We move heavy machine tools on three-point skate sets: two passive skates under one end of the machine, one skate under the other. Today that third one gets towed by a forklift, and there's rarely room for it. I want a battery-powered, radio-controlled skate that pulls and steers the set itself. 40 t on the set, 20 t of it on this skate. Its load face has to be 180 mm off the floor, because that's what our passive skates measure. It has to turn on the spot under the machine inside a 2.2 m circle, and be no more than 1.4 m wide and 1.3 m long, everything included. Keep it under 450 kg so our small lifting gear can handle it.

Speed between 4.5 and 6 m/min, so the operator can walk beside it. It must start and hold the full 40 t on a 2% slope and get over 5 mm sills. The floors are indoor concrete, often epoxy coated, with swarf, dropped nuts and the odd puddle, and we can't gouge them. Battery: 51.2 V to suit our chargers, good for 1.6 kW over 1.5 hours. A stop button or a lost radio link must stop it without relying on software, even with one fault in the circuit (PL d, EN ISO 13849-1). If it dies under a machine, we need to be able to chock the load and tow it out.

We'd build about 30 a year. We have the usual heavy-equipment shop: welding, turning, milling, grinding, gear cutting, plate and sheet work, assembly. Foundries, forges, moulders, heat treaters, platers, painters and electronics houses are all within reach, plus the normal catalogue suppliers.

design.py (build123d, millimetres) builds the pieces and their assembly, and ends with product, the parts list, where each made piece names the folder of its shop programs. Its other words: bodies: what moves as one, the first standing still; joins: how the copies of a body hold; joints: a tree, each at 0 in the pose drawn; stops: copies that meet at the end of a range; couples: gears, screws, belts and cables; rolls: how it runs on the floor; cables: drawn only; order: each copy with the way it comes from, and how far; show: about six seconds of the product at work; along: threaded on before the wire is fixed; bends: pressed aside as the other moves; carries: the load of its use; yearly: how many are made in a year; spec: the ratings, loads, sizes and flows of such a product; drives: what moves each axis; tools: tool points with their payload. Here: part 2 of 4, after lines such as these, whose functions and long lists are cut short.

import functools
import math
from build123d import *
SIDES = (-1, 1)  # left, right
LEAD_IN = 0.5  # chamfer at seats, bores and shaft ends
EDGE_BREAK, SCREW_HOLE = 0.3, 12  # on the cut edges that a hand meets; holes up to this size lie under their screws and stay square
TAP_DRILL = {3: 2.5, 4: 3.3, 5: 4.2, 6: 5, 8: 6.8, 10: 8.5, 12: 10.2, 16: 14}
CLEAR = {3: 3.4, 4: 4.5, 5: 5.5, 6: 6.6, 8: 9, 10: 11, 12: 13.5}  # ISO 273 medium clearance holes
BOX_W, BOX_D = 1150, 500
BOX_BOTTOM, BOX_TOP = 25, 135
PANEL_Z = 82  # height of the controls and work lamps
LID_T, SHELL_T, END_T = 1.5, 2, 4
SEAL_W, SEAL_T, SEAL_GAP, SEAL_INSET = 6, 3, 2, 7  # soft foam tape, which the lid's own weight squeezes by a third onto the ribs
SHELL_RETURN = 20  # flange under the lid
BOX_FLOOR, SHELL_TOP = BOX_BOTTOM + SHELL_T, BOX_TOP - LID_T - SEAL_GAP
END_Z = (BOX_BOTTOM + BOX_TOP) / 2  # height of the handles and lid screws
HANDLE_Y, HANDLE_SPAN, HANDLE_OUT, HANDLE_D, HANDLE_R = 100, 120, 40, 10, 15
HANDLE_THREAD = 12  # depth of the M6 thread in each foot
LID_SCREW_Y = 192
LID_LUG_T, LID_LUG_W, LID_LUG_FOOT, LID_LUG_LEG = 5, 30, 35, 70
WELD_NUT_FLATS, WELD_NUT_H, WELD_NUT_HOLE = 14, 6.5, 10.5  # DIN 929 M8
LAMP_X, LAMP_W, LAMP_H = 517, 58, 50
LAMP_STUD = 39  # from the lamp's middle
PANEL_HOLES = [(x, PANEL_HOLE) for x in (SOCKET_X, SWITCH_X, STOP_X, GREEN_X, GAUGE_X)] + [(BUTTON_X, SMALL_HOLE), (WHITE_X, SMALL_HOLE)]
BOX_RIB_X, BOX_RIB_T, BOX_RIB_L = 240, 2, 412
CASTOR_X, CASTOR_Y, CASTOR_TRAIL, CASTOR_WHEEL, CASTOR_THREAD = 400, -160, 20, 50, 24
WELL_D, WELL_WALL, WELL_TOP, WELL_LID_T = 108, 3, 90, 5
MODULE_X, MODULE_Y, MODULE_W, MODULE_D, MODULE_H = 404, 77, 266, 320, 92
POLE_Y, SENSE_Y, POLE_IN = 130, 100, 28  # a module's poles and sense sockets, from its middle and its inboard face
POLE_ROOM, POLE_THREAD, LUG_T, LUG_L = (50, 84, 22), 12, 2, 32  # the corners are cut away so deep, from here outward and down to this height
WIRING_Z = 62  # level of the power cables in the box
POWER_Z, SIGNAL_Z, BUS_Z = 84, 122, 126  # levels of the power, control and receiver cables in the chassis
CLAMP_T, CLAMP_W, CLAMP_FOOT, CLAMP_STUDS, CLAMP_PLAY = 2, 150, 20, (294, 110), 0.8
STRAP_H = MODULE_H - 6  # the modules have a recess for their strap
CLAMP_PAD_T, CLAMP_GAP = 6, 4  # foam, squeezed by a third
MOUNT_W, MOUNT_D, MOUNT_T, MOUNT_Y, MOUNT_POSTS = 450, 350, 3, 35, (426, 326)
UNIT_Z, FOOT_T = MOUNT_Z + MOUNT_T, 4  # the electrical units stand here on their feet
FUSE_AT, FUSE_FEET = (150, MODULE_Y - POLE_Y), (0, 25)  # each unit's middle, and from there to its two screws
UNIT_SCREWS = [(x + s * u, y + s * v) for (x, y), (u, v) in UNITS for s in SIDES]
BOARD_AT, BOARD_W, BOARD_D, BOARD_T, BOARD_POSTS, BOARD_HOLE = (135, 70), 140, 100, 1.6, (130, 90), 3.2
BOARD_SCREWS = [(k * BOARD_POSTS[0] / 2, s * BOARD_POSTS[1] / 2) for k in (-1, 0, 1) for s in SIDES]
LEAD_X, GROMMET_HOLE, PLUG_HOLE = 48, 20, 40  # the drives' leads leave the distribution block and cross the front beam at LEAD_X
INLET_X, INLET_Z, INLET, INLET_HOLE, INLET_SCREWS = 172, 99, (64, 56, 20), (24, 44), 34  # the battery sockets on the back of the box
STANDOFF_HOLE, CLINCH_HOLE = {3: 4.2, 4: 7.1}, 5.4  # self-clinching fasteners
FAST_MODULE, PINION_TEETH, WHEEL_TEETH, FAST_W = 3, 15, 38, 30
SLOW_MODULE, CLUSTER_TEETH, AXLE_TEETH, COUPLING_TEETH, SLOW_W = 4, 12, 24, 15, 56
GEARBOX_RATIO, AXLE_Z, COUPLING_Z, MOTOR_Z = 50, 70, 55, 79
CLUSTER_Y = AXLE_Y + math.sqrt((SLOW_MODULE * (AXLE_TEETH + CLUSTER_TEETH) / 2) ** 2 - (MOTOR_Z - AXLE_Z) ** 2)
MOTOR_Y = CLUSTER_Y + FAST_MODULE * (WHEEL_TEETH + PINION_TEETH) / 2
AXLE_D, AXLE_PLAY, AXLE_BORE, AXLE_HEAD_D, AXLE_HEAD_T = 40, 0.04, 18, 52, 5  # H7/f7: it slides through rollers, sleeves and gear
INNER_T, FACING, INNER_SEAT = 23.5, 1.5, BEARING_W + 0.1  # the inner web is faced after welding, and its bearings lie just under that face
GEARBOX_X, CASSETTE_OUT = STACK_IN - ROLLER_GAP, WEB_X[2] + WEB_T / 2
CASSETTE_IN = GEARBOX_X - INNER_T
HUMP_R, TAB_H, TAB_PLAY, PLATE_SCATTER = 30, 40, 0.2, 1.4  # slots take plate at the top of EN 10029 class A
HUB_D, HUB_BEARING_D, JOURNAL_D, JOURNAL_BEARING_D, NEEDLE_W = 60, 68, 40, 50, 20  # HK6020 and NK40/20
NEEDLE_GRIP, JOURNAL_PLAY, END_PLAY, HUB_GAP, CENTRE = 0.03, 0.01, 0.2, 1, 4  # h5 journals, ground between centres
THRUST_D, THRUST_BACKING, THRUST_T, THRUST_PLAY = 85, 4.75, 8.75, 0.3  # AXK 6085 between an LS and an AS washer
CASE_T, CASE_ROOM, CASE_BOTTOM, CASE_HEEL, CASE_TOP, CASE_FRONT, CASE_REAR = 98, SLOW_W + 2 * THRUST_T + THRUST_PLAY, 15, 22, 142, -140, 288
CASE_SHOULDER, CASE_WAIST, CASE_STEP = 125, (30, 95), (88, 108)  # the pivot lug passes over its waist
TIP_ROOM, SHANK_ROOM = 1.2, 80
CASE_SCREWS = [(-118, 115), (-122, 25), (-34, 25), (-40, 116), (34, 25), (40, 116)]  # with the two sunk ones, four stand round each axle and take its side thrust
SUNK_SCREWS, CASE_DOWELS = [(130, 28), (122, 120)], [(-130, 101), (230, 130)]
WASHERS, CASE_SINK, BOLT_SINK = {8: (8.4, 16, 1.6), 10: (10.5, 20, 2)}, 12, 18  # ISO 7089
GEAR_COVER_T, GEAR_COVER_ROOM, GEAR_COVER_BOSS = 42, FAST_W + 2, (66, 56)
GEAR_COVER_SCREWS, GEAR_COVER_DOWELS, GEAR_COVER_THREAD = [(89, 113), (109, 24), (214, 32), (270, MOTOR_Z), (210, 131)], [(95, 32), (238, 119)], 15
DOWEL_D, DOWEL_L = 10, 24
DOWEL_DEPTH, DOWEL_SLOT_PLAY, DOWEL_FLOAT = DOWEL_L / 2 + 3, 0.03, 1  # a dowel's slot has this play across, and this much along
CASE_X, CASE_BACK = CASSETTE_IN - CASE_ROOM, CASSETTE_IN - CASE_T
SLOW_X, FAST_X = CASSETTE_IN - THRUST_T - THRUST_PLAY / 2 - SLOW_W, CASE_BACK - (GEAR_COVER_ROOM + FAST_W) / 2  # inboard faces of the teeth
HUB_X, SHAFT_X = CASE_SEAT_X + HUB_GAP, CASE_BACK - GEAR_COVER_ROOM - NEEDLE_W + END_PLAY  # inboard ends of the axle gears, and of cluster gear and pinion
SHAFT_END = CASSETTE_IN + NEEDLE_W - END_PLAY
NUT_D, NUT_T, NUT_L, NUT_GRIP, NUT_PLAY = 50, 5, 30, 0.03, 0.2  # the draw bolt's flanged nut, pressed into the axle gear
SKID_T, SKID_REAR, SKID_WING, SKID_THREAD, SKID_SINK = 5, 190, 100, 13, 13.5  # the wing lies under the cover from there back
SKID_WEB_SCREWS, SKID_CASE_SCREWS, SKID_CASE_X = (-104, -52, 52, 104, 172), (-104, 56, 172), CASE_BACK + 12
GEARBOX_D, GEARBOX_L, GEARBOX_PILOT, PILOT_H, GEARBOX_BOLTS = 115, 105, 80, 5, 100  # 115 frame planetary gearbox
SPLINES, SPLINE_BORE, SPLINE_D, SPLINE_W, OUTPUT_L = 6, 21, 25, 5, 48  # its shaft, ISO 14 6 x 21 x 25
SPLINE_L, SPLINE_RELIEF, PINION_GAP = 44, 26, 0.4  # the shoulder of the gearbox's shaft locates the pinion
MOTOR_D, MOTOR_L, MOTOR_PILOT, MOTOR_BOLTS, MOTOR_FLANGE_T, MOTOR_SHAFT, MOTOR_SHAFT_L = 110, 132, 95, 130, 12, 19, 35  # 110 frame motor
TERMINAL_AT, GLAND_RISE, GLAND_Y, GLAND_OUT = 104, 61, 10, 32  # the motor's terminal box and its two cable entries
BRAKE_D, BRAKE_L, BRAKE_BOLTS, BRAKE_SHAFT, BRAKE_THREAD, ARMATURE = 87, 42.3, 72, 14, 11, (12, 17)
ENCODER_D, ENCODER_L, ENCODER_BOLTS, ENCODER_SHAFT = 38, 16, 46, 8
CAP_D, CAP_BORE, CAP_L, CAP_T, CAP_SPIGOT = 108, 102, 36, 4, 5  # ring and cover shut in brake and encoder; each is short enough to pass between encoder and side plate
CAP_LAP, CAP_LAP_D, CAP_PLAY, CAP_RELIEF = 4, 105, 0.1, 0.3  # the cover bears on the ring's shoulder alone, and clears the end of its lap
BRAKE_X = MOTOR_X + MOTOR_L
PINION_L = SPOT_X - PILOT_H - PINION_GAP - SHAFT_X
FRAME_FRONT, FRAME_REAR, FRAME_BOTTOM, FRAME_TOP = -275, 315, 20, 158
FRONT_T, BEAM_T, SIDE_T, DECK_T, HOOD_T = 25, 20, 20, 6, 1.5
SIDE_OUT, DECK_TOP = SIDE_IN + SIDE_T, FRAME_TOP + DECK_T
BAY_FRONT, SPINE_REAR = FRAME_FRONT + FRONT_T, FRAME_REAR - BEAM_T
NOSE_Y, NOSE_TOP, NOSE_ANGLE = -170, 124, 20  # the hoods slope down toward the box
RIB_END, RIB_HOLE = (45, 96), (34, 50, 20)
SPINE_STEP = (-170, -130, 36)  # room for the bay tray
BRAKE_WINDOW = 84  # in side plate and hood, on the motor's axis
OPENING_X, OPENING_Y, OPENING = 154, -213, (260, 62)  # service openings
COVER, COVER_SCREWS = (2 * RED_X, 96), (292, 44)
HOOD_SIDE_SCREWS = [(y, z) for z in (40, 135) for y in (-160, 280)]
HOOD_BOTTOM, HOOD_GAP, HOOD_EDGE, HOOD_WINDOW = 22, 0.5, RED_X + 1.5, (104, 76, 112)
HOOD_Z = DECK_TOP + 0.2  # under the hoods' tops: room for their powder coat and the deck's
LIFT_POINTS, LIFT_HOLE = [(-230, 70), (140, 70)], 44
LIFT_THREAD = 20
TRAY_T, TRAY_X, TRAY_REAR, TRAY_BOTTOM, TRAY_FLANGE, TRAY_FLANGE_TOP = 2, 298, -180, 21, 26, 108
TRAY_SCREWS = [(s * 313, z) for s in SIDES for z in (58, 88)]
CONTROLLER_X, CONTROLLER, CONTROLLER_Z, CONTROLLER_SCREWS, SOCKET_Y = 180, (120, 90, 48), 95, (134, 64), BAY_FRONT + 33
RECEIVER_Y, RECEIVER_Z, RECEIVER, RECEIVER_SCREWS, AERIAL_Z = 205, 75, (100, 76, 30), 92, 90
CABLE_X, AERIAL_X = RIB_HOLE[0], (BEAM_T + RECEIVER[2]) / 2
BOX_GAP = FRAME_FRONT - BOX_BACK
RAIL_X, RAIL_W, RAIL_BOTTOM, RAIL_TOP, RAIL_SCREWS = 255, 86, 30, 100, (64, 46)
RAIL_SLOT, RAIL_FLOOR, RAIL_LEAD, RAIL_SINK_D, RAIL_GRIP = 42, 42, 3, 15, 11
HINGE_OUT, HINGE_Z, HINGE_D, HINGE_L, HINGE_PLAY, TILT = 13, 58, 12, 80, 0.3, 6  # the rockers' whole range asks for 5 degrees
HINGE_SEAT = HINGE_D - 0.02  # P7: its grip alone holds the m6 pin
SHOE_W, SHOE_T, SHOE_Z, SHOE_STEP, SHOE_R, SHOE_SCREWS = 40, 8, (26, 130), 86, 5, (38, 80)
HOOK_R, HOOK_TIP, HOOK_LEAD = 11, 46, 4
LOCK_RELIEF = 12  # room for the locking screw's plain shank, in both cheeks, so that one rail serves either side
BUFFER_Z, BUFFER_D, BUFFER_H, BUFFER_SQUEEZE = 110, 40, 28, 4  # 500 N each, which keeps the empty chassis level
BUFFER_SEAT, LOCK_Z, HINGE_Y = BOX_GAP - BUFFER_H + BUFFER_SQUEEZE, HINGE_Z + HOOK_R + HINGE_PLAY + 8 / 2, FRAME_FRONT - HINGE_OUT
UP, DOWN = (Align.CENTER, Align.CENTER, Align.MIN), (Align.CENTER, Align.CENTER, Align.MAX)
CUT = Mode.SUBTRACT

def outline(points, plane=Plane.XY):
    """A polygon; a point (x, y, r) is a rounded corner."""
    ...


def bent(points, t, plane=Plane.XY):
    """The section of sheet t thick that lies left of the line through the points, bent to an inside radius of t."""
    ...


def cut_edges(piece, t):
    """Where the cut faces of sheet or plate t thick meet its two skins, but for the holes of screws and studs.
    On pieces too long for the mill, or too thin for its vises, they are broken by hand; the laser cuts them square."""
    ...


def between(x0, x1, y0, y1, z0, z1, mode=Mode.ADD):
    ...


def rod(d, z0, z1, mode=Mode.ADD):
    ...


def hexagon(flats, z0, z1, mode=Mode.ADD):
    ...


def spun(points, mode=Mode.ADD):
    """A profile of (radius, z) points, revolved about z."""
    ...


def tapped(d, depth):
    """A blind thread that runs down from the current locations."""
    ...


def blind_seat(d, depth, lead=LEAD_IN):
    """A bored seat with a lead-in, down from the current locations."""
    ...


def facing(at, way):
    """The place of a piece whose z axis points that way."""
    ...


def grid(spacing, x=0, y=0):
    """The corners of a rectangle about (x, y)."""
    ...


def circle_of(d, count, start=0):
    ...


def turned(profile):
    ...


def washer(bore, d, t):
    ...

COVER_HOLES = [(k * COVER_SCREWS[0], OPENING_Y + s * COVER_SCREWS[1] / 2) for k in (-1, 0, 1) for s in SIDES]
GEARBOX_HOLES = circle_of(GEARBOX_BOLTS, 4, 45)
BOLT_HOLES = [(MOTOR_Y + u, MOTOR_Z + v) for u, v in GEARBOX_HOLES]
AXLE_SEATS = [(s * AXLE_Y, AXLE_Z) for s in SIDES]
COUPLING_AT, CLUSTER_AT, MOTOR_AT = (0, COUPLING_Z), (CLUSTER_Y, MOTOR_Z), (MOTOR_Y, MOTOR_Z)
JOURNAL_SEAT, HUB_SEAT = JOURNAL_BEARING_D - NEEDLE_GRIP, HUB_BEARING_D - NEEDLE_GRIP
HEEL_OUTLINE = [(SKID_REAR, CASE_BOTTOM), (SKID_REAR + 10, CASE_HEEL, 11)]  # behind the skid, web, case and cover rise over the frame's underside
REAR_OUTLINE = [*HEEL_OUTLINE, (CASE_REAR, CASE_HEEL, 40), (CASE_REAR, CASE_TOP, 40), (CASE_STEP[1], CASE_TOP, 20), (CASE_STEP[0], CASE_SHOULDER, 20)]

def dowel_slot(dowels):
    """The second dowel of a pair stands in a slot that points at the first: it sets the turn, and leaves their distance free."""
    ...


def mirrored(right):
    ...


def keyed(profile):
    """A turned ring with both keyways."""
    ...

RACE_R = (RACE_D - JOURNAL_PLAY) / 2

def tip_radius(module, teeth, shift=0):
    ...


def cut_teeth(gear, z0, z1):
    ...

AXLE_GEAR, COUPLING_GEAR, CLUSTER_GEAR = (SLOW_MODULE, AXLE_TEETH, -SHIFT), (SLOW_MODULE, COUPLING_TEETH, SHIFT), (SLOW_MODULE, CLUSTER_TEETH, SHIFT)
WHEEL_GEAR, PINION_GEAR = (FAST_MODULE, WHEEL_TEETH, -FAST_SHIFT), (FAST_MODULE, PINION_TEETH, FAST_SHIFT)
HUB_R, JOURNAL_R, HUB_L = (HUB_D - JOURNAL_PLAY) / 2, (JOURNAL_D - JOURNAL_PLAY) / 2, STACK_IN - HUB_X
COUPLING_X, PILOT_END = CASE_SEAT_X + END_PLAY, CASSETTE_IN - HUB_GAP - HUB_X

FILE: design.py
COUPLING_L, CLUSTER_L = SHAFT_END - COUPLING_X, SHAFT_END - SHAFT_X
AXLE_TEETH_AT, COUPLING_TEETH_AT, CLUSTER_TEETH_AT, FAST_TEETH_AT = [(x - end, x - end + width) for x, end, width in (
    (SLOW_X, HUB_X, SLOW_W), (SLOW_X, COUPLING_X, SLOW_W), (SLOW_X, SHAFT_X, SLOW_W), (FAST_X, SHAFT_X, FAST_W))]


def gear_blank(r, length, *rims):
    """The outside of a shaft of radius r from end to end; each rim is a gear and where its teeth lie."""
    middle = [p for gear, (z0, z1) in rims for tip in [tip_radius(*gear)] for p in ((r, z0), (tip - 1, z0), (tip, z0 + 1), (tip, z1 - 1), (tip - 1, z1), (r, z1))]
    return [(r - LEAD_IN, 0), (r, LEAD_IN), *middle, (r, length - LEAD_IN), (r - LEAD_IN, length)]


AXLE_GEAR_BLANK = [*gear_blank(HUB_R, PILOT_END, (AXLE_GEAR, AXLE_TEETH_AT))[:-2], (HUB_R, PILOT_END - (HUB_R - RACE_R)), (RACE_R, PILOT_END), (RACE_R, HUB_L - LEAD_IN), (RACE_R - LEAD_IN, HUB_L)]
COUPLING_BLANK = gear_blank(JOURNAL_R, COUPLING_L, (COUPLING_GEAR, COUPLING_TEETH_AT))
CLUSTER_BLANK = gear_blank(JOURNAL_R, CLUSTER_L, (WHEEL_GEAR, FAST_TEETH_AT), (CLUSTER_GEAR, CLUSTER_TEETH_AT))
PINION_BLANK = gear_blank(JOURNAL_R, PINION_L, (PINION_GEAR, FAST_TEETH_AT))
HUB_BORE = [(AXLE_D / 2 + LEAD_IN, HUB_L), (AXLE_D / 2, HUB_L - LEAD_IN), (AXLE_D / 2, NUT_T + LEAD_IN), (AXLE_D / 2 + LEAD_IN, NUT_T), ((NUT_D + NUT_PLAY) / 2, NUT_T), ((NUT_D + NUT_PLAY) / 2, 0)]


def make_axle_gear():
    """A quill that runs in a needle bearing of the case and in the inner web's, whose seal runs on it. Two thrust bearings locate it, and it locates the axle."""
    with BuildPart() as gear:
        add(keyed([*AXLE_GEAR_BLANK, *HUB_BORE]))
        cut_teeth(AXLE_GEAR, *AXLE_TEETH_AT)
    return gear.part


def centred(blank):
    """A blank's whole profile, with a 60 degree centre in each end."""
    r, length = CENTRE * math.tan(math.radians(30)), blank[-1][1]
    return [(0, CENTRE), (r, 0), *blank, (r, length), (0, length - CENTRE)]


def make_coupling_gear():
    with BuildPart() as gear:
        spun(centred(COUPLING_BLANK))
        cut_teeth(COUPLING_GEAR, *COUPLING_TEETH_AT)
    return gear.part


def make_cluster_gear():
    with BuildPart() as gear:
        spun(centred(CLUSTER_BLANK))
        cut_teeth(WHEEL_GEAR, *FAST_TEETH_AT)
        cut_teeth(CLUSTER_GEAR, *CLUSTER_TEETH_AT)
    return gear.part


def splines(play):
    """The ribs of the gearbox's shaft in section, larger by the play."""
    with BuildSketch() as ribs:
        with PolarLocations(0, SPLINES):
            Rectangle((SPLINE_D + play) / 2, SPLINE_W + play, align=(Align.MIN, Align.CENTER))
    return ribs.sketch


def make_pinion():
    """It runs in two bearings of its own, and floats on the gearbox's splined shaft."""
    step = PINION_L - SPLINE_L
    with BuildPart() as pinion:
        spun([(SPLINE_RELIEF / 2, 0), *PINION_BLANK, (SPLINE_BORE / 2 + 1, PINION_L), (SPLINE_BORE / 2, PINION_L - 1), (SPLINE_BORE / 2, step), (SPLINE_RELIEF / 2, step)])
        cut_teeth(PINION_GEAR, *FAST_TEETH_AT)
        extrude(Plane.XY.offset(step) * splines(0), SPLINE_L, dir=(0, 0, 1), mode=CUT)
    return pinion.part


def meshing(a, teeth_a, turn_a, b, teeth_b):
    """How far the gear at b is turned, from up toward the rear, to mesh with the gear at a."""
    toward = math.degrees(math.atan2(b[0] - a[0], b[1] - a[1]))
    return (toward + 180 - (180 - (toward - turn_a) * teeth_a) / teeth_b) % (360 / teeth_b)


AXLE_TURN = {1: 90}
COUPLING_TURN = meshing(AXLE_SEATS[1], AXLE_TEETH, AXLE_TURN[1], COUPLING_AT, COUPLING_TEETH)
AXLE_TURN[-1] = 90 + meshing(COUPLING_AT, COUPLING_TEETH, COUPLING_TURN, AXLE_SEATS[0], AXLE_TEETH)
CLUSTER_TURN = meshing(AXLE_SEATS[1], AXLE_TEETH, AXLE_TURN[1], CLUSTER_AT, CLUSTER_TEETH)
PINION_TURN = meshing(CLUSTER_AT, WHEEL_TEETH, CLUSTER_TURN, MOTOR_AT, PINION_TEETH)


def needle_cup(bore, d):
    with BuildPart() as cup:
        rod(d, 0, NEEDLE_W)
        chamfer(cup.edges().filter_by(GeomType.CIRCLE), 0.6)
        rod(bore + 0.04, 0, NEEDLE_W, CUT)  # over the needles
    return cup.part


def make_hub_bearing():
    return needle_cup(HUB_D, HUB_BEARING_D)


def make_journal_bearing():
    return needle_cup(JOURNAL_D, JOURNAL_BEARING_D)


def make_axle_thrust_bearing():
    """Its thick washer lies on web or case at z = 0, and spans the radial bearing's seat."""
    with BuildPart() as bearing:
        rod(THRUST_D, 0, THRUST_T)  # two washers
        rod(THRUST_D, THRUST_BACKING, THRUST_T - 1, CUT)
        rod(THRUST_D - 1, THRUST_BACKING, THRUST_T - 1)  # needles in their cage
        rod(HUB_D + 0.1, 0, THRUST_T, CUT)
    return bearing.part


def gear_room(gear):
    return 2 * (tip_radius(*gear) + TIP_ROOM)


CASE_OUTLINE = [(CASE_FRONT, CASE_BOTTOM), *REAR_OUTLINE, (CASE_WAIST[0], CASE_SHOULDER, 6), (*CASE_WAIST, 11), (-CASE_WAIST[0], CASE_WAIST[1], 11), (-CASE_WAIST[0], CASE_SHOULDER, 6),
                (CASE_FRONT, CASE_SHOULDER, 20)]
CASE_ROOMS = [*[(at, gear_room(AXLE_GEAR)) for at in AXLE_SEATS], (COUPLING_AT, gear_room(COUPLING_GEAR)), (CLUSTER_AT, gear_room(CLUSTER_GEAR)), (MOTOR_AT, SHANK_ROOM)]
CASE_SINKS = [(8, CASE_SINK, SUNK_SCREWS), (10, BOLT_SINK, BOLT_HOLES)]


def dowel_hole():
    rod(DOWEL_D, 0, -DOWEL_DEPTH, CUT)
    rod(DOWEL_D - 0.2, 0, -DOWEL_DEPTH - 2, CUT)
    with Locations((0, 0, -DOWEL_DEPTH - 2)):
        Cone(0, DOWEL_D / 2 - 0.1, 0.18 * DOWEL_D, align=DOWN, mode=CUT)


def make_right_gear_case():
    """Its face at z = 0 lies on the inner web with flange sealant. It is packed with grease for life, and nothing in it is adjusted."""
    with BuildPart() as case:
        extrude(outline(CASE_OUTLINE), CASE_T, dir=(0, 0, -1))
        for at, d in CASE_ROOMS:
            with Locations(at):
                rod(d, 0, -CASE_ROOM, CUT)
        with Locations(*[(*at, -CASE_ROOM) for at in AXLE_SEATS]):
            blind_seat(HUB_SEAT, NEEDLE_W)
        with Locations((*COUPLING_AT, -CASE_ROOM)):
            blind_seat(JOURNAL_SEAT, NEEDLE_W)
        with Locations(CLUSTER_AT):
            rod(gear_room(CLUSTER_GEAR), 0, -CASE_T, CUT)
        with Locations(facing((*MOTOR_AT, -CASE_T), (0, 0, -1))):
            blind_seat(JOURNAL_SEAT, CASE_T)
        with Locations(*CASE_DOWELS):
            dowel_hole()
        with Locations(*CASE_SCREWS):
            rod(CLEAR[8], 0, -CASE_T, CUT)
        for d, depth, holes in CASE_SINKS:
            with Locations(*[facing((*at, -CASE_T), (0, 0, -1)) for at in holes]):
                CounterBoreHole(CLEAR[d] / 2, WASHERS[d][1] / 2 + 1, depth)
        with Locations(*[facing((*at, -CASE_T), (0, 0, -1)) for at in GEAR_COVER_DOWELS]):
            dowel_hole()
        with Locations(*[facing((*at, -CASE_T), (0, 0, -1)) for at in GEAR_COVER_SCREWS]):
            tapped(8, GEAR_COVER_THREAD)
        with Locations(*[facing((y, CASE_BOTTOM, SKID_CASE_X - CASSETTE_IN), (0, -1, 0)) for y in SKID_CASE_SCREWS]):
            tapped(6, SKID_THREAD)
    return case.part


def make_left_gear_case():
    return mirrored(make_right_gear_case())


GEAR_COVER_OUTLINE = [(80, 24, 8), (SKID_WING, CASE_BOTTOM, 12), *HEEL_OUTLINE, (240, CASE_HEEL, 20), (284, MOTOR_Z, 20), (236, CASE_TOP, 20), (124, CASE_TOP, 30), (102, 123, 12), (80, 123, 11)]
GEAR_COVER_ROOMS = [(CLUSTER_AT, gear_room(WHEEL_GEAR)), (MOTOR_AT, gear_room(PINION_GEAR))]


def make_right_gear_cover():
    """Its face at z = 0 lies on the gear case with flange sealant; it shuts in the fast stage and carries one end of both its shafts."""
    width, height = GEAR_COVER_BOSS
    with BuildPart() as cover:
        extrude(outline(GEAR_COVER_OUTLINE), GEAR_COVER_T, dir=(0, 0, -1))
        with BuildSketch():
            with Locations(((CLUSTER_Y + MOTOR_Y) / 2, MOTOR_Z)):
                SlotCenterToCenter(MOTOR_Y - CLUSTER_Y, width)
        extrude(amount=-height)
        for at, d in GEAR_COVER_ROOMS:
            with Locations(at):
                rod(d, 0, -GEAR_COVER_ROOM, CUT)
            with Locations((*at, -GEAR_COVER_ROOM)):
                blind_seat(JOURNAL_SEAT, NEEDLE_W)
        with Locations(GEAR_COVER_DOWELS[0]):
            dowel_hole()
        extrude(dowel_slot(GEAR_COVER_DOWELS), DOWEL_DEPTH, dir=(0, 0, -1), mode=CUT)
        with Locations(*GEAR_COVER_SCREWS):
            rod(CLEAR[8], 0, -GEAR_COVER_T, CUT)
    return cover.part


def make_left_gear_cover():
    return mirrored(make_right_gear_cover())


SKID_HOLES = [(GEARBOX_X - INNER_T / 2, y) for y in SKID_WEB_SCREWS] + [(SKID_CASE_X, y) for y in SKID_CASE_SCREWS]


def skid(s):
    """It bridges the thin wall under the gears from the inner web to the case's back. Its edges are left square, to push a dropped nut along instead of riding over it."""
    wing = CASE_BACK - GEAR_COVER_T
    corners = [(GEARBOX_X, CASE_FRONT, 3), (GEARBOX_X, SKID_REAR, 3), (wing, SKID_REAR, 3), (wing, SKID_WING, 3), (CASE_BACK, SKID_WING, 8), (CASE_BACK, CASE_FRONT, 3)]
    with BuildPart() as plate:
        extrude(outline([(s * x, y, r) for x, y, r in corners]), SKID_T, dir=(0, 0, 1))
        with Locations(*[facing((s * x, y, 0), (0, 0, -1)) for x, y in SKID_HOLES]):
            CounterSinkHole(CLEAR[6] / 2, SKID_SINK / 2, counter_sink_angle=90)
    return plate.part


def make_right_skid():
    return skid(1)


def make_left_skid():
    return skid(-1)


MOTOR_HOLES = circle_of(MOTOR_BOLTS, 4, 45)
BRAKE_HOLES = circle_of(BRAKE_BOLTS, 3, 60)
ENCODER_HOLES = circle_of(ENCODER_BOLTS, 2, 90)
CAP_HOLES = circle_of(BRAKE_BOLTS, 2, 90)
BRAKE_LEAD, ENCODER_LEAD = (46, 12), 47.5  # the brake's and the encoder's leads come out of the end shield here


def motor_flange(z0, z1):
    with BuildSketch(Plane.XY.offset(z0)) as square:
        Rectangle(MOTOR_D, MOTOR_D)
        Circle(MOTOR_BOLTS / 2 + 9, mode=Mode.INTERSECT)
    extrude(square.sketch, z1 - z0)


def make_gearbox_housing():
    with BuildPart() as housing:
        spun([(0, -PILOT_H), (GEARBOX_PILOT / 2 - 0.6, -PILOT_H), (GEARBOX_PILOT / 2 - 0.02, 0.6 - PILOT_H), (GEARBOX_PILOT / 2 - 0.02, 0), (GEARBOX_D / 2 - 1, 0), (GEARBOX_D / 2, 1),
              (GEARBOX_D / 2, GEARBOX_L - 27), (MOTOR_D / 2 - 2, GEARBOX_L - 25), (0, GEARBOX_L - 25)])
        motor_flange(GEARBOX_L - 25, GEARBOX_L)
        spun([(0, -PILOT_H), (25, -PILOT_H), (25, 1 - PILOT_H), (23.03, 1 - PILOT_H), (23.03, 24), (46, 24), (46, 58), (22, 58), (22, GEARBOX_L - 4), (MOTOR_PILOT / 2, GEARBOX_L - 4),
              (MOTOR_PILOT / 2, GEARBOX_L), (0, GEARBOX_L)], CUT)  # output bearing, ring gear, input room and the motor's pilot
        with Locations(*GEARBOX_HOLES):
            rod(10, 0, 18, CUT)
        with Locations(*MOTOR_HOLES):
            rod(8, GEARBOX_L - 16, GEARBOX_L, CUT)
    return housing.part


def make_gearbox_output():
    end = -PILOT_H - OUTPUT_L
    with BuildPart() as output:
        spun([(0, end), (SPLINE_BORE / 2 - 1, end), (SPLINE_BORE / 2 - 0.03, end + 1), (SPLINE_BORE / 2 - 0.03, -PILOT_H), (23, -PILOT_H), (23, 24.1), (42, 24.1), (42, 32), (0, 32)])
        extrude(Plane.XY.offset(end + 1) * splines(-0.06), OUTPUT_L - 1, dir=(0, 0, 1))
        with Locations(*circle_of(54, 3)):
            rod(36, 32, 57.9)  # planets on their carrier
    return output.part


def make_gearbox_input():
    with BuildPart() as hub:
        rod(17.8, 32.1, 60)  # sun
        rod(43.9, 60, GEARBOX_L - 5)  # keyed hub
        rod(MOTOR_SHAFT, GEARBOX_L - MOTOR_SHAFT_L, GEARBOX_L, CUT)
        between(0, MOTOR_SHAFT / 2 + 2.8, -3, 3, GEARBOX_L - MOTOR_SHAFT_L, GEARBOX_L, CUT)
    return hub.part


def make_motor_stator():
    with BuildPart() as stator:
        motor_flange(0, MOTOR_FLANGE_T)
        rod(MOTOR_PILOT - 0.04, -3, 0)
        spun([(0, MOTOR_FLANGE_T), (CAP_D / 2, MOTOR_FLANGE_T), (CAP_D / 2, MOTOR_L - CAP_SPIGOT), (CAP_BORE / 2 - 0.05, MOTOR_L - CAP_SPIGOT), (CAP_BORE / 2 - 0.05, MOTOR_L - LEAD_IN),
              (CAP_BORE / 2 - 0.55, MOTOR_L), (0, MOTOR_L)])
        between(45, GLAND_RISE + 8, -20, 20, TERMINAL_AT - 22, TERMINAL_AT + 22)  # terminal box
        for s in SIDES:
            with Locations((GLAND_RISE, s * GLAND_Y, TERMINAL_AT)):
                rod(15, 0, -GLAND_OUT)  # glands for the power cable, and for Hall sensors, brake and encoder
        spun([(0, -3), (MOTOR_SHAFT / 2 + 0.03, -3), (MOTOR_SHAFT / 2 + 0.03, 18), (29, 18), (29, MOTOR_L - 18), (MOTOR_SHAFT / 2 + 0.03, MOTOR_L - 18), (MOTOR_SHAFT / 2 + 0.03, MOTOR_L), (0, MOTOR_L)], CUT)
        with Locations(*MOTOR_HOLES):
            rod(CLEAR[8], 0, MOTOR_FLANGE_T, CUT)
        with Locations(*BRAKE_HOLES):
            rod(4, MOTOR_L - 11, MOTOR_L, CUT)
    return stator.part


def make_motor_rotor():
    with BuildPart() as rotor:
        rod(MOTOR_SHAFT - 0.02, -MOTOR_SHAFT_L, MOTOR_L - 1)
        chamfer(rotor.edges().sort_by(Axis.Z)[0], 1)
        rod(56, 18.1, MOTOR_L - 18.1)  # magnets
        rod(BRAKE_SHAFT - 0.02, MOTOR_L - 1, MOTOR_L + 26)
        rod(ENCODER_SHAFT, MOTOR_L + 26, MOTOR_L + BRAKE_L + ENCODER_L - 4)
        between(0, MOTOR_SHAFT / 2 + 2.5, -3, 3, -32, -7)  # keys for the gearbox and the brake
        between(0, BRAKE_SHAFT / 2 + 2, -2.5, 2.5, MOTOR_L + 7, MOTOR_L + 23)
    return rotor.part


def make_brake_body():
    """The threads for the cover's screws run on as its two release holes: an M4 x 50 put in each, in their place, draws the armature off without power."""
    with BuildPart() as body:
        rod(BRAKE_D, ARMATURE[1] + 0.2, BRAKE_L)  # coil
        chamfer(body.edges().sort_by(Axis.Z)[-1], 0.9)
        rod(BRAKE_D, 0, 6)  # flange
        rod(BRAKE_D - 1, *ARMATURE)
        with Locations(*BRAKE_HOLES):
            rod(8, 0, 18)
            rod(4.3, 0, BRAKE_L, CUT)
        rod(25, 0, BRAKE_L, CUT)
        with Locations(*ENCODER_HOLES):
            rod(3, BRAKE_L - 8, BRAKE_L, CUT)
        with Locations(*CAP_HOLES):
            rod(5, BRAKE_L - BRAKE_THREAD, BRAKE_L, CUT)
            rod(TAP_DRILL[5], ARMATURE[1], BRAKE_L, CUT)
            rod(4, *ARMATURE, CUT)
    return body.part


def make_brake_disc():
    with BuildPart() as disc:
        rod(62, 6.1, 11.9)  # released
        rod(24, 6.1, 24)
        rod(BRAKE_SHAFT, 0, 24, CUT)
        between(0, BRAKE_SHAFT / 2 + 2.3, -2.5, 2.5, 0, 24, CUT)
    return disc.part


def make_encoder_body():
    with BuildPart() as body:
        rod(ENCODER_D, 0, ENCODER_L)
        fillet(body.edges().sort_by(Axis.Z)[-1], 2)
        with BuildSketch():
            SlotCenterToCenter(ENCODER_BOLTS, 10, rotation=90)
        extrude(amount=2)
        between(0, ENCODER_D / 2 + 5, -7, 7, 3, 12)  # socket
        rod(14.1, 0, 3, CUT)
        rod(28.2, 3, ENCODER_L - 2, CUT)
        with Locations(*ENCODER_HOLES):
            rod(CLEAR[3], 0, 2, CUT)
    return body.part


def make_encoder_disc():
    with BuildPart() as disc:
        rod(14, 0.5, ENCODER_L - 2.1)
        rod(28, 3.1, 5)
        rod(ENCODER_SHAFT, 0, ENCODER_L, CUT)
    return disc.part


LAP_R = (CAP_LAP_D - CAP_PLAY) / 2
RING_OUTSIDE = [(CAP_D / 2, 0), (CAP_D / 2, CAP_L - CAP_LAP), (LAP_R, CAP_L - CAP_LAP), (LAP_R, CAP_L - LEAD_IN), (LAP_R - LEAD_IN, CAP_L)]
RING_INSIDE = [(CAP_BORE / 2 + LEAD_IN, 0), (CAP_BORE / 2, LEAD_IN), (CAP_BORE / 2, CAP_L)]
CAP_OUTSIDE = [(CAP_D / 2, 0), (CAP_D / 2, CAP_L - 1), (CAP_D / 2 - 1, CAP_L)]
CAP_INSIDE = [(CAP_LAP_D / 2 + LEAD_IN, 0), (CAP_LAP_D / 2, LEAD_IN), (CAP_LAP_D / 2, CAP_LAP + CAP_RELIEF), (CAP_BORE / 2, CAP_LAP + CAP_RELIEF), (CAP_BORE / 2, CAP_L - CAP_T)]
CAP_X = BRAKE_X - CAP_SPIGOT + CAP_L - CAP_LAP


def make_brake_ring():
    """It sits on the motor's rear spigot, round the brake's air gap."""
    return turned([*RING_OUTSIDE, *RING_INSIDE[::-1]])


def make_brake_cover():
    """With the ring, and a non-setting sealant in both laps, it keeps the floor's dirt and water from brake and encoder. Both lift out upward while the cassette stays in the frame."""
    with BuildPart() as cover:
        spun([*CAP_OUTSIDE, (0, CAP_L), (0, CAP_L - CAP_T), *CAP_INSIDE[::-1]])
        with Locations(*CAP_HOLES):
            rod(CLEAR[5], CAP_L - CAP_T, CAP_L, CUT)
    return cover.part

# ---------------------------------------------------------------- covers and electrics of the chassis

def make_right_hood(broken=True):
    """Screwed to the side plate; its inner edge lies loose over the deck, so that the frame may flex under it."""
    t, top, front, rear, out = HOOD_T, HOOD_Z + HOOD_T, FRAME_FRONT - HOOD_T - HOOD_GAP, FRAME_REAR + HOOD_T + HOOD_GAP, SIDE_OUT + HOOD_T
    drop = math.tan(math.radians(NOSE_ANGLE))
    nose, relief = top - (NOSE_Y - front) * drop, 3 * t
    with BuildPart() as hood:
        extrude(bent([(rear, HOOD_BOTTOM), (rear, top), (NOSE_Y, top), (front, nose), (front, HOOD_BOTTOM)], t, Plane.YZ.offset(HOOD_EDGE)), SIDE_OUT - HOOD_GAP - HOOD_EDGE, dir=(1, 0, 0))
        between(out - relief, out, NOSE_Y, rear, top - relief, top, CUT)  # corner reliefs
        with Locations(Location((0, NOSE_Y, top), (NOSE_ANGLE, 0, 0))):
            between(out - relief, out, -4, 4, -relief, 0, CUT)
        extrude(bent([(out, top - 2 * relief), (out, top), (out - 2 * relief, top)], t, Plane.XZ.offset(-NOSE_Y - 3)), rear - relief - NOSE_Y - 3, dir=(0, 1, 0))
        skirt = [(front + 1, HOOD_BOTTOM, 2), (rear - 1, HOOD_BOTTOM, 2), (rear - 1, top - relief), (NOSE_Y - (relief - 1) / drop, top - relief), (front + 1, nose - 1, 3)]
        extrude(outline(skirt, Plane.YZ.offset(SIDE_OUT)), t, dir=(1, 0, 0))
        with BuildSketch(Plane.YZ.offset(SIDE_OUT)):
            with Locations((0, HOOD_WINDOW[2])):
                RectangleRounded(*HOOD_WINDOW[:2], 10)  # rocker pin and keeper
            with Locations(*LIFT_POINTS):
                Circle(LIFT_HOLE / 2)
            with Locations(MOTOR_AT):
                Circle(BRAKE_WINDOW / 2)
            with Locations(*HOOD_SIDE_SCREWS):
                Circle(CLEAR[6] / 2 + 0.2)
        extrude(amount=t, mode=CUT)
        if broken:
            chamfer(cut_edges(hood, t), EDGE_BREAK)
    return hood.part


def make_left_hood(broken=True):
    with BuildPart() as hood:
        add(mirror(make_right_hood(broken), Plane.YZ, mode=Mode.PRIVATE))
    return hood.part


def make_service_cover(broken=True):
    with BuildPart() as cover:
        with BuildSketch():
            with Locations((0, OPENING_Y)):
                RectangleRounded(*COVER, 15)
            with Locations(*COVER_HOLES):
                Circle(CLEAR[6] / 2, mode=CUT)
        extrude(amount=HOOD_T)
        if broken:
            chamfer(cut_edges(cover, HOOD_T), EDGE_BREAK)
    return cover.part


def make_bay_tray(broken=True):
    t, low, top = TRAY_T, TRAY_BOTTOM + 3 * TRAY_T, FRAME_TOP - 1
    half = [(TRAY_X + TRAY_FLANGE, BAY_FRONT + t), (TRAY_X, BAY_FRONT + t), (TRAY_X, TRAY_REAR)]
    with BuildPart() as tray:
        extrude(bent(half + [(-x, y) for x, y in half[::-1]], t, Plane.XY.offset(low)), top - low, dir=(0, 0, 1))
        extrude(bent([(BAY_FRONT + 0.5, TRAY_BOTTOM), (TRAY_REAR, TRAY_BOTTOM), (TRAY_REAR, low + t)], t, Plane.YZ), TRAY_X - 3 * t, both=True)
        between(-TRAY_X - TRAY_FLANGE, TRAY_X + TRAY_FLANGE, BAY_FRONT, BAY_FRONT + 3 * t, TRAY_FLANGE_TOP, top, CUT)  # the flanges end under the hoods
        between(-BEAM_T / 2 - 1, BEAM_T / 2 + 1, TRAY_REAR - t, TRAY_REAR, SPINE_STEP[2] - 1, top, CUT)  # the spine passes here
        with Locations(*[facing((x, BAY_FRONT, z), (0, 1, 0)) for x, z in TRAY_SCREWS]):
            rod(CLEAR[6] + 0.4, 0, t, CUT)
        for d, places in ((GROMMET_HOLE, TRAY_GROMMETS), (PLUG_HOLE, POWER_GROMMETS)):  # each lead's plug passes its hole, and a slit grommet then closes it
            with Locations(*places):
                rod(d, -t, 0, CUT)
        if broken:
            chamfer(cut_edges(tray, t), EDGE_BREAK)
    return tray.part


TRAY_GROMMETS = [facing((s * TRAY_X, SOCKET_Y, SIGNAL_Z), (s, 0, 0)) for s in SIDES] + [facing((CABLE_X, TRAY_REAR, BUS_Z), (0, 1, 0))]
POWER_GROMMETS = [facing((s * TRAY_X, SOCKET_Y, POWER_Z), (s, 0, 0)) for s in SIDES]
SOCKET_DEPTH, POWER_PLUG_L, SIGNAL_PLUG_L, BARB, NOSE_H = 10, 36, 36, 0.5, 12
POWER_NOSE, BATTERY_NOSE, BATTERY_PLUG_L, GRIP_H = 24, INLET[1] - 8, 44, 10


def latching_socket(width):
    """The mouth for a plug's nose, down from the current locations."""
    between(-width / 2, width / 2, -NOSE_H / 2, NOSE_H / 2, 0, -SOCKET_DEPTH, CUT)
    between(-width / 2 - BARB - 0.1, width / 2 + BARB + 0.1, -3, 3, 4 - SOCKET_DEPTH, -SOCKET_DEPTH, CUT)  # the plug's latches catch here


def latching_plug(width, thickness, length, sides=SIDES):
    """At each of those sides a sprung arm ends in a barb; its thumb pad, outside the socket, releases it."""
    half = width / 2
    between(-half, half, -thickness / 2, thickness / 2, 0, length)
    between(-half, half, -NOSE_H / 2, NOSE_H / 2, 0.5 - SOCKET_DEPTH, 0)
    for s in sides:
        between(s * half, s * (half + 3), -NOSE_H / 2, NOSE_H / 2, 0, 8)
        between(s * (half - 3), s * (half - 1.5), -thickness, thickness, -SOCKET_DEPTH, 18, CUT)
        extrude(outline([(s * (half + x), z - SOCKET_DEPTH) for x, z in ((-0.5, 4), (BARB, 4), (BARB, 3.5), (-0.5, 0.5))], Plane.XZ), 2.5, both=True)


def make_motor_controller():
    """Stands on its base at z = 0; each end has a keyed power socket and an M12 socket."""
    length, height, depth = CONTROLLER
    with BuildPart() as controller:
        Box(length, height, depth, align=UP)
        chamfer(controller.edges().group_by(Axis.Z)[-1], 2)
        Box(CONTROLLER_SCREWS[0] + 12, height, FOOT_T, align=UP)
        with Locations((0, 0, depth)):
            with GridLocations(12, 0, 9, 1):
                Box(5, height - 16, 6, mode=CUT)  # fins
        with Locations(*grid(CONTROLLER_SCREWS)):
            rod(CLEAR[5], 0, FOOT_T, CUT)
        for s in SIDES:
            with Locations(Plane(origin=(s * length / 2, CONTROLLER_Z - POWER_Z, SOCKET_Y - BAY_FRONT), x_dir=(0, 1, 0), z_dir=(s, 0, 0))):
                latching_socket(POWER_NOSE)
            with Locations(facing((s * length / 2, CONTROLLER_Z - SIGNAL_Z, SOCKET_Y - BAY_FRONT), (s, 0, 0))):
                rod(12, 0, -SOCKET_DEPTH, CUT)
    return controller.part


def make_power_plug():
    with BuildPart() as plug:
        latching_plug(POWER_NOSE, 20, 24)
        spun([(0, 24), (9, 24), (7.5, POWER_PLUG_L), (0, POWER_PLUG_L)])  # strain relief
    return plug.part


def make_battery_plug():
    """It has one latch, on top. Its key and the fin by which it is drawn stand up to the lid's level, so that no finger has to enter the gap beside it."""
    top = BATTERY_NOSE / 2
    with BuildPart() as plug:
        latching_plug(BATTERY_NOSE, INLET[2] - 2, BATTERY_PLUG_L, [1])
        between(top, top + GRIP_H, -NOSE_H / 2, NOSE_H / 2, 1, 12)  # key
        between(top, top + GRIP_H, -NOSE_H / 2, NOSE_H / 2, BATTERY_PLUG_L - 5, BATTERY_PLUG_L)  # fin
    return plug.part


INLET_REACH = 22  # its terminal room reaches so far into the box
INLET_HOLES = [(s * INLET_SCREWS / 2, 0) for s in SIDES]


def make_battery_socket():
    """It lies on the box's back at z = 0, with its mouth toward -x, so that the plug goes in sideways in the gap."""
    with BuildPart() as socket:
        Box(*INLET, align=UP)
        chamfer(socket.edges().group_by(Axis.Z)[-1], 1)
        Box(INLET_HOLE[0] - 1, INLET_HOLE[1] - 1, INLET_REACH, align=DOWN)
        with Locations(Plane(origin=(-INLET[0] / 2, 0, INLET[2] / 2), x_dir=(0, 1, 0), z_dir=(-1, 0, 0))):
            latching_socket(BATTERY_NOSE)
        with Locations(*INLET_HOLES):
            rod(4, 0, 10, CUT)
    return socket.part


def make_signal_plug():
    with BuildPart() as plug:
        spun([(0, -8), (5.5, -8), (6, -7.5), (6, 0), (7.5, 0), (7.5, 10), (6.5, 11), (6.5, 24), (4.5, SIGNAL_PLUG_L), (0, SIGNAL_PLUG_L)])
    return plug.part


def make_receiver():
    length, height, depth = RECEIVER
    with BuildPart() as receiver:
        Box(length, height, depth, align=UP)
        fillet(receiver.edges().filter_by(Axis.Z), 5)
        Box(40, RECEIVER_SCREWS + 14, FOOT_T, align=UP)
        with GridLocations(0, RECEIVER_SCREWS, 1, 2):
            rod(CLEAR[5], 0, FOOT_T, CUT)
        with Locations(facing((-length / 2, RIB_HOLE[1] - RECEIVER_Z, depth / 2), (-1, 0, 0))):
            rod(12, 0, -SOCKET_DEPTH, CUT)
        with Locations(facing((length / 2, AERIAL_Z - RECEIVER_Z, depth / 2), (1, 0, 0))):
            rod(8, 0, 10)  # SMA socket with its plug
    return receiver.part


def make_aerial():
    with BuildPart() as aerial:
        spun([(0, -16), (5.4, -16), (6, -15.4), (6, 0), (24, 0), (22, 14, 6), (0, 14)])
    return aerial.part


def make_lifting_point():
    with BuildPart() as point:
        spun([(0, -LIFT_THREAD), (7.2, -LIFT_THREAD), (8, 0.8 - LIFT_THREAD), (8, 0), (19, 0), (19, 14), (16, 17), (0, 17)])
        hexagon(24, 17, 25)
        with BuildLine(Plane.XY.offset(10)) as bow:  # its ring, folded back along the side
            FilletPolyline((0, -17), (62, -17), (62, 17), (0, 17), radius=14)
        with BuildSketch(Plane(origin=bow.line @ 0, z_dir=bow.line % 0)):
            Circle(5)
        sweep(path=bow.line)
    return point.part


def grommet(hole, bore):
    t, r = TRAY_T, hole / 2
    return turned([(bore / 2, -t - 2, 0.4), (r, -t - 2), (r + 1.5, -t - 0.5), (r + 1.5, -t), (r, -t), (r, 0), (r + 2.5, 0), (r + 2.5, 2, 1.2), (bore / 2, 2, 0.4)])


def make_grommet():
    return grommet(GROMMET_HOLE, 15)


def make_power_grommet():
    return grommet(PLUG_HOLE, 15)


# ---------------------------------------------------------------- couplings: y is upward, and z points from the front beam at z = 0 to the box

def stop_depth(gap, lever):
    """From the beam to an edge, so far over or under the hinge, which a face at that gap meets at the end of the box's tilt."""
    return math.floor(10 * (HINGE_OUT + (gap - HINGE_OUT - lever * math.sin(math.radians(TILT))) / math.cos(math.radians(TILT)))) / 10


RAIL_T, RAIL_FLOOR_T = stop_depth(BOX_GAP, RAIL_TOP - HINGE_Z), stop_depth(BOX_GAP - SHOE_T, HINGE_Z - RAIL_BOTTOM)
RAIL_FORK = [(RAIL_SLOT / 2 + RAIL_LEAD, RAIL_TOP), (RAIL_SLOT / 2, RAIL_TOP - 2 * RAIL_LEAD), (RAIL_SLOT / 2, RAIL_FLOOR, SHOE_R + 1)]
RAIL_OUTLINE = [(RAIL_W / 2, RAIL_BOTTOM), (RAIL_W / 2, RAIL_TOP), *RAIL_FORK]
RAIL_OUTLINE += [(-p[0], *p[1:]) for p in RAIL_OUTLINE[::-1]]
RAIL_SINKS = grid(RAIL_SCREWS, 0, (RAIL_BOTTOM + RAIL_TOP) / 2)


def make_coupling_rail():
    """A fork for the hinge pin; the locking screw reaches into it over the hook. The top of its cheeks and the foot of its bridge end the box's tilt."""
    with BuildPart() as rail:
        extrude(outline(RAIL_OUTLINE), RAIL_T, dir=(0, 0, 1))
        between(-RAIL_SLOT / 2, RAIL_SLOT / 2, RAIL_BOTTOM, RAIL_TOP, RAIL_FLOOR_T, RAIL_T, CUT)
        with Locations(*[(x, y, RAIL_T) for x, y in RAIL_SINKS]):
            CounterBoreHole(CLEAR[8] / 2, RAIL_SINK_D / 2, RAIL_T - RAIL_GRIP)
        for d, y in ((HINGE_SEAT, HINGE_Z), (8, LOCK_Z)):
            with Locations(facing((0, y, HINGE_OUT), (1, 0, 0))):
                rod(d, -RAIL_W, RAIL_W, CUT)
        with Locations(*[facing((s * (RAIL_W / 2 - LOCK_RELIEF), LOCK_Z, HINGE_OUT), (s, 0, 0)) for s in SIDES]):
            rod(CLEAR[8], 0, LOCK_RELIEF, CUT)
            Cone(0, CLEAR[8] / 2, 0.3 * CLEAR[8], align=DOWN, mode=CUT)
    return rail.part


def make_coupling_shoe():
    """Its back lies on the box. The hook's mouth flares to both sides, so that it finds the pin from 4 short or long."""
    r, (bottom, top), face, seat_z = (HINGE_D + HINGE_PLAY) / 2, SHOE_Z, BOX_GAP - SHOE_T, BOX_GAP - BUFFER_SEAT
    crown, flare = HINGE_Z + HOOK_R, HOOK_TIP + 1.5 * HOOK_LEAD
    with BuildPart() as shoe:
        with BuildSketch(Plane(origin=(0, 0, 0), x_dir=(0, 0, 1), z_dir=(-1, 0, 0))):
            add(outline([(BOX_GAP, bottom), (BOX_GAP, top), (seat_z, top), (seat_z, SHOE_STEP + 4, 12), (face, SHOE_STEP - 4), (face, crown, SHOE_R + 0.5), (HINGE_OUT - HOOK_R, crown, HOOK_R),
                         (HINGE_OUT - HOOK_R, HOOK_TIP), (HINGE_OUT - r - HOOK_LEAD, HOOK_TIP), (HINGE_OUT - r, flare), (HINGE_OUT - r, HINGE_Z), (HINGE_OUT + r, HINGE_Z), (HINGE_OUT + r, flare),
                         (face, HOOK_TIP, 8), (face, bottom)]))
            with Locations((HINGE_OUT, HINGE_Z)):
                Circle(r, mode=CUT)
        extrude(amount=SHOE_W / 2, both=True)
        for d, holes in ((8, SHOE_SCREWS), (CLEAR[8], [BUFFER_Z])):
            with Locations(*[(0, y, BOX_GAP) for y in holes]):
                rod(d, 0, -SHOE_T, CUT)
    return shoe.part


def make_buffer():
    with BuildPart() as buffer:
        spun([(0, -18), (3.4, -18), (4, -17.4), (4, 0), (BUFFER_D / 2, 0), (BUFFER_D / 2, BUFFER_H, 6), (0, BUFFER_H)])
    return buffer.part


# ---------------------------------------------------------------- battery box, drawn about its middle at floor height

CLAMP_HOLES = [p for s in SIDES for p in grid(CLAMP_STUDS, s * MODULE_X, MODULE_Y)]
MOUNT_HOLES = grid(MOUNT_POSTS, 0, MOUNT_Y)
LAMP_HOLES = [s * LAMP_X + k * LAMP_STUD for s in SIDES for k in SIDES]
HANDLE_FEET = [s * HANDLE_Y + k * HANDLE_SPAN / 2 for s in SIDES for k in SIDES]
RIB_GROMMETS = [MODULE_Y + POLE_Y, MODULE_Y - SENSE_Y, MODULE_Y - POLE_Y]
BOARD_HOLES = [(BOARD_AT[0] + x, BOARD_AT[1] + y) for x, y in BOARD_SCREWS]


def make_box_shell(broken=True):
    half = BOX_D / 2
    section = [(SHELL_RETURN - half, SHELL_TOP), (-half, SHELL_TOP), (-half, BOX_BOTTOM), (half, BOX_BOTTOM), (half, SHELL_TOP), (half - SHELL_RETURN, SHELL_TOP)]
    with BuildPart() as shell:
        extrude(bent(section, SHELL_T, Plane.YZ), BOX_W / 2, both=True)
        with BuildSketch(Plane.XZ.offset(half)):  # front
            for x, d in PANEL_HOLES + [(x, 4) for x in LAMP_HOLES]:
                with Locations((x, PANEL_Z)):
                    Circle(d / 2)
            with Locations(*[(s * LAMP_X, PANEL_Z) for s in SIDES]):
                RectangleRounded(LAMP_W, LAMP_H, 3)
        extrude(amount=-SHELL_T, mode=CUT)
        with BuildSketch(Plane.XZ.offset(-half)):  # back
            with Locations(*[(s * INLET_X, INLET_Z) for s in SIDES]):
                Rectangle(*INLET_HOLE)
                with Locations(*INLET_HOLES):
                    Circle(CLEAR[4] / 2)
            with Locations(*[(s * RAIL_X, z) for s in SIDES for z in (*SHOE_SCREWS, BUFFER_Z)]):
                Circle(CLEAR[8] / 2)
        extrude(amount=SHELL_T, mode=CUT)
        with BuildSketch(Plane.XY.offset(BOX_BOTTOM)):  # floor
            for d, holes in ((WELL_D - 2 * WELL_WALL, [(s * CASTOR_X, CASTOR_Y) for s in SIDES]), (5, CLAMP_HOLES), (STANDOFF_HOLE[4], MOUNT_HOLES)):
                with Locations(*holes):
                    Circle(d / 2)
        extrude(amount=SHELL_T, mode=CUT)
        if broken:
            chamfer(cut_edges(shell, SHELL_T), EDGE_BREAK)
    return shell.part


def inside_shell():
    """Half the outline of a plate that fits across the shell, from the floor up round its flange."""
    wall, lip = BOX_D / 2 - SHELL_T, BOX_D / 2 - SHELL_RETURN - TAB_PLAY
    return [(wall, BOX_FLOOR, SHELL_T + 0.5), (wall, SHELL_TOP - SHELL_T, SHELL_T + 0.5), (lip, SHELL_TOP - SHELL_T), (lip, SHELL_TOP)]


def make_box_end():
    with BuildPart() as end:
        with BuildSketch():
            add(outline(inside_shell() + [(-p[0], *p[1:]) for p in inside_shell()[::-1]]))
            for d, holes in ((CLEAR[6], HANDLE_FEET), (CLEAR[8], [-LID_SCREW_Y, LID_SCREW_Y])):
                with Locations(*[(y, END_Z) for y in holes]):
                    Circle(d / 2, mode=CUT)
        extrude(amount=END_T / 2, both=True)
    return end.part


def make_box_rib():
    """The lid rests on its top, which sets the squeeze of the seal."""
    front, top = BOX_D / 2 - SHELL_T - BOX_RIB_L, BOX_TOP - LID_T
    *wall, (lip, _) = inside_shell()
    with BuildPart() as rib:
        with BuildSketch():
            add(outline(wall + [(lip, top), (front + 60, top, 10), (front, WIRING_Z, 10), (front, BOX_FLOOR)]))
            with Locations(*[(y, WIRING_Z) for y in RIB_GROMMETS]):
                Circle(GROMMET_HOLE / 2, mode=CUT)
        extrude(amount=BOX_RIB_T / 2, both=True)
    return rib.part


def make_castor_well():
    return washer(WELL_D - 2 * WELL_WALL, WELL_D, WELL_TOP - BOX_FLOOR)


def make_well_top():
    return washer(CASTOR_THREAD + 0.5, WELL_D - WELL_WALL, WELL_LID_T)


def make_lid(broken=True):
    with BuildPart() as lid:
        with BuildSketch():
            RectangleRounded(BOX_W, BOX_D, 3)
        extrude(amount=LID_T)
        if broken:
            chamfer(cut_edges(lid, LID_T), EDGE_BREAK)
    return lid.part


LID_LUG_HOLE = END_Z - (BOX_TOP - LID_T)


def make_lid_lug():
    """Its corner lies at the origin, between the lid and the box's end."""
    with BuildPart() as lug:
        extrude(bent([(0, -LID_LUG_LEG), (0, 0), (-LID_LUG_FOOT, 0)], LID_LUG_T, Plane.XZ), LID_LUG_W / 2, both=True)
        with Locations(facing((0, 0, LID_LUG_HOLE), (1, 0, 0))):
            rod(WELD_NUT_HOLE, 0, -LID_LUG_T, CUT)
    return lug.part


def make_lid_seal():
    with BuildPart() as seal:
        with BuildSketch():
            RectangleRounded(BOX_W, BOX_D - 2 * SEAL_INSET, SEAL_W + 2)
            RectangleRounded(BOX_W - 2 * SEAL_W, BOX_D - 2 * (SEAL_INSET + SEAL_W), 2, mode=CUT)
        extrude(amount=-SEAL_T)
    return seal.part


def make_handle():
    reach = HANDLE_OUT - HANDLE_D / 2
    with BuildPart() as handle:
        with BuildLine(Plane.XZ) as bow:
            FilletPolyline((-HANDLE_SPAN / 2, 0), (-HANDLE_SPAN / 2, reach), (HANDLE_SPAN / 2, reach), (HANDLE_SPAN / 2, 0), radius=HANDLE_R)
        with BuildSketch():
            with Locations((-HANDLE_SPAN / 2, 0)):
                Circle(HANDLE_D / 2)
        sweep(path=bow.line)
        with Locations(*[facing((s * HANDLE_SPAN / 2, 0, 0), (0, 0, -1)) for s in SIDES]):
            tapped(6, HANDLE_THREAD)
    return handle.part


def make_battery_clamp():
    inner, top = MODULE_W / 2 + CLAMP_PLAY, STRAP_H + CLAMP_GAP
    half = [(inner, top), (inner, 0), (inner + CLAMP_T + CLAMP_FOOT, 0)]
    with BuildPart() as clamp:
        extrude(bent([(-x, z) for x, z in half[::-1]] + half, CLAMP_T, Plane.XZ), CLAMP_W / 2, both=True)
        with Locations(*grid(CLAMP_STUDS)):
            rod(CLEAR[5] + 0.5, 0, CLAMP_T, CUT)
    return clamp.part


def make_clamp_pad():
    with BuildPart() as pad:
        with BuildSketch():
            RectangleRounded(MODULE_W - 10, CLAMP_W - 10, 5)
        extrude(amount=-CLAMP_PAD_T)
    return pad.part


def make_mounting_plate():
    with BuildPart() as plate:
        with BuildSketch():
            with Locations((0, MOUNT_Y)):
                RectangleRounded(MOUNT_W, MOUNT_D, 8)
            for d, holes in ((CLEAR[4] + 0.5, MOUNT_HOLES), (CLINCH_HOLE, UNIT_SCREWS), (STANDOFF_HOLE[3], BOARD_HOLES)):
                with Locations(*holes):
                    Circle(d / 2, mode=CUT)
        extrude(amount=MOUNT_T)
    return plate.part


def make_control_board():
    with BuildPart() as board:
        with BuildSketch():
            Rectangle(BOARD_W, BOARD_D)
            with Locations(*BOARD_SCREWS):
                Circle(BOARD_HOLE / 2, mode=CUT)
        extrude(amount=BOARD_T)
    return board.part


def make_castor_barrel():
    """Holds the swivel's stem and its spring, which yields by 12 mm above 600 N."""
    with BuildPart() as barrel:
        rod(CASTOR_THREAD, WELL_TOP, WELL_TOP + 36)
        chamfer(barrel.edges().sort_by(Axis.Z)[-1], 1)
        hexagon(36, WELL_TOP - 4, WELL_TOP)
        rod(14.1, WELL_TOP - 4, WELL_TOP + 20, CUT)
        rod(18.1, WELL_TOP + 14, WELL_TOP + 20, CUT)
    return barrel.part


def make_castor_fork():
    axis = CASTOR_WHEEL / 2
    with BuildPart() as fork:
        extrude(outline([(-20, 66), (-16, 52), (CASTOR_TRAIL - 7, axis - 9, 7), (CASTOR_TRAIL + 10, axis - 9, 7), (CASTOR_TRAIL + 10, 45), (20, 66)], Plane.YZ), 13, both=True)
        between(-10.5, 10.5, -40, 40, 0, 62, CUT)
        spun([(0, 66), (24, 66), (24, 73, 3), (7, 73), (7, WELL_TOP + 14.1), (9, WELL_TOP + 14.1), (9, WELL_TOP + 20), (0, WELL_TOP + 20)])
        with Locations(facing((0, CASTOR_TRAIL, axis), (1, 0, 0))):
            rod(8, -16, 16)
    return fork.part


def make_castor_wheel():
    with BuildPart() as wheel:
        rod(CASTOR_WHEEL, -10.3, 10.3)
        fillet(wheel.edges().filter_by(GeomType.CIRCLE), 3)
        rod(8.1, -11, 11, CUT)
    return wheel.part


LUG_RISE = 5
POLE_TOP, SENSE_WALL = WIRING_Z - BOX_FLOOR - LUG_RISE, POLE_ROOM[0] - MODULE_W / 2
MODULE_POLES = [(POLE_IN - MODULE_W / 2, s * POLE_Y) for s in SIDES]
MODULE_SOCKETS = [(SENSE_WALL, s * SENSE_Y, WIRING_Z - BOX_FLOOR) for s in SIDES]


def make_battery_module():
    """Its two corners toward -x are cut away: there the poles face up and the sense sockets inboard, and both are reached from above."""
    with BuildPart() as module:
        Box(MODULE_W, MODULE_D, MODULE_H, align=UP)
        fillet(module.edges().filter_by(Axis.Z), 6)
        chamfer(module.edges().group_by(Axis.Z)[-1], 1.5)
        between(-MODULE_W, MODULE_W, -CLAMP_W / 2 - CLAMP_PLAY, CLAMP_W / 2 + CLAMP_PLAY, STRAP_H, MODULE_H, CUT)
        for s in SIDES:
            between(-MODULE_W, SENSE_WALL, s * POLE_ROOM[1], s * MODULE_D, POLE_ROOM[2], MODULE_H, CUT)
        with Locations(*MODULE_POLES):
            rod(22, POLE_ROOM[2], POLE_TOP)
            rod(8, POLE_TOP, POLE_TOP - POLE_THREAD, CUT)
        with Locations(*[facing(at, (-1, 0, 0)) for at in MODULE_SOCKETS]):
            rod(12, 0, -SOCKET_DEPTH, CUT)
    return module.part


def make_pole_lug():
    """It lies on a pole at z = 0, with its barrel toward -x."""
    with BuildPart() as lug:
        with BuildSketch():
            with Locations((-5, 0)):
                SlotCenterToCenter(10, 15)
            Circle(8.4 / 2, mode=CUT)
        extrude(amount=LUG_T)
        with Locations(facing((0, 0, LUG_RISE), (-1, 0, 0))):
            rod(2 * LUG_RISE - 0.4, 12, LUG_L)
    return lug.part


POLE_Z, POLE_L = WIRING_Z - UNIT_Z, 4  # the units' covered terminals
FUSE, BMS, CONVERTER, CONTACTOR, BLOCK = (92, 34, 36), (112, 78, 34), (110, 68, 34), (52, 52, 40), (156, 36, 44)
RELAY, BRANCH_FUSE = (90, 44, 36), (40, 24, 32)
RELAY_TERMINALS = {"second contactor": (-32, -10), "first contactor": (-16, -10), "board": (0, -10), "brakes": (16, -10), "stop button": (32, -10),
                   "mirror contacts": (-32, 10), "supply": (-16, 10), "reset": (0, 10), "radio stop": (32, 10)}  # each has a keyed plug and a lead of its own


def electrical_unit(size, feet, poles):
    """A case on a foot with two screw holes; poles: (x, y, way) of its terminals."""
    with BuildPart() as unit:
        Box(*size, align=UP)
        chamfer(unit.edges().group_by(Axis.Z)[-1], 1.5)
        with BuildSketch():
            SlotCenterToCenter(2 * max(feet), 16, rotation=90 * bool(feet[1]))
        extrude(amount=FOOT_T)
        with Locations(feet, (-feet[0], -feet[1])):
            rod(CLEAR[4], 0, FOOT_T, CUT)
        for x, y, way in poles:
            with Locations(facing((x, y, POLE_Z), way)):
                rod(16, 0, POLE_L)
    return unit.part


def make_fuse_holder():
    return electrical_unit(FUSE, FUSE_FEET, [(s * FUSE[0] / 2, 0, (s, 0, 0)) for s in SIDES])
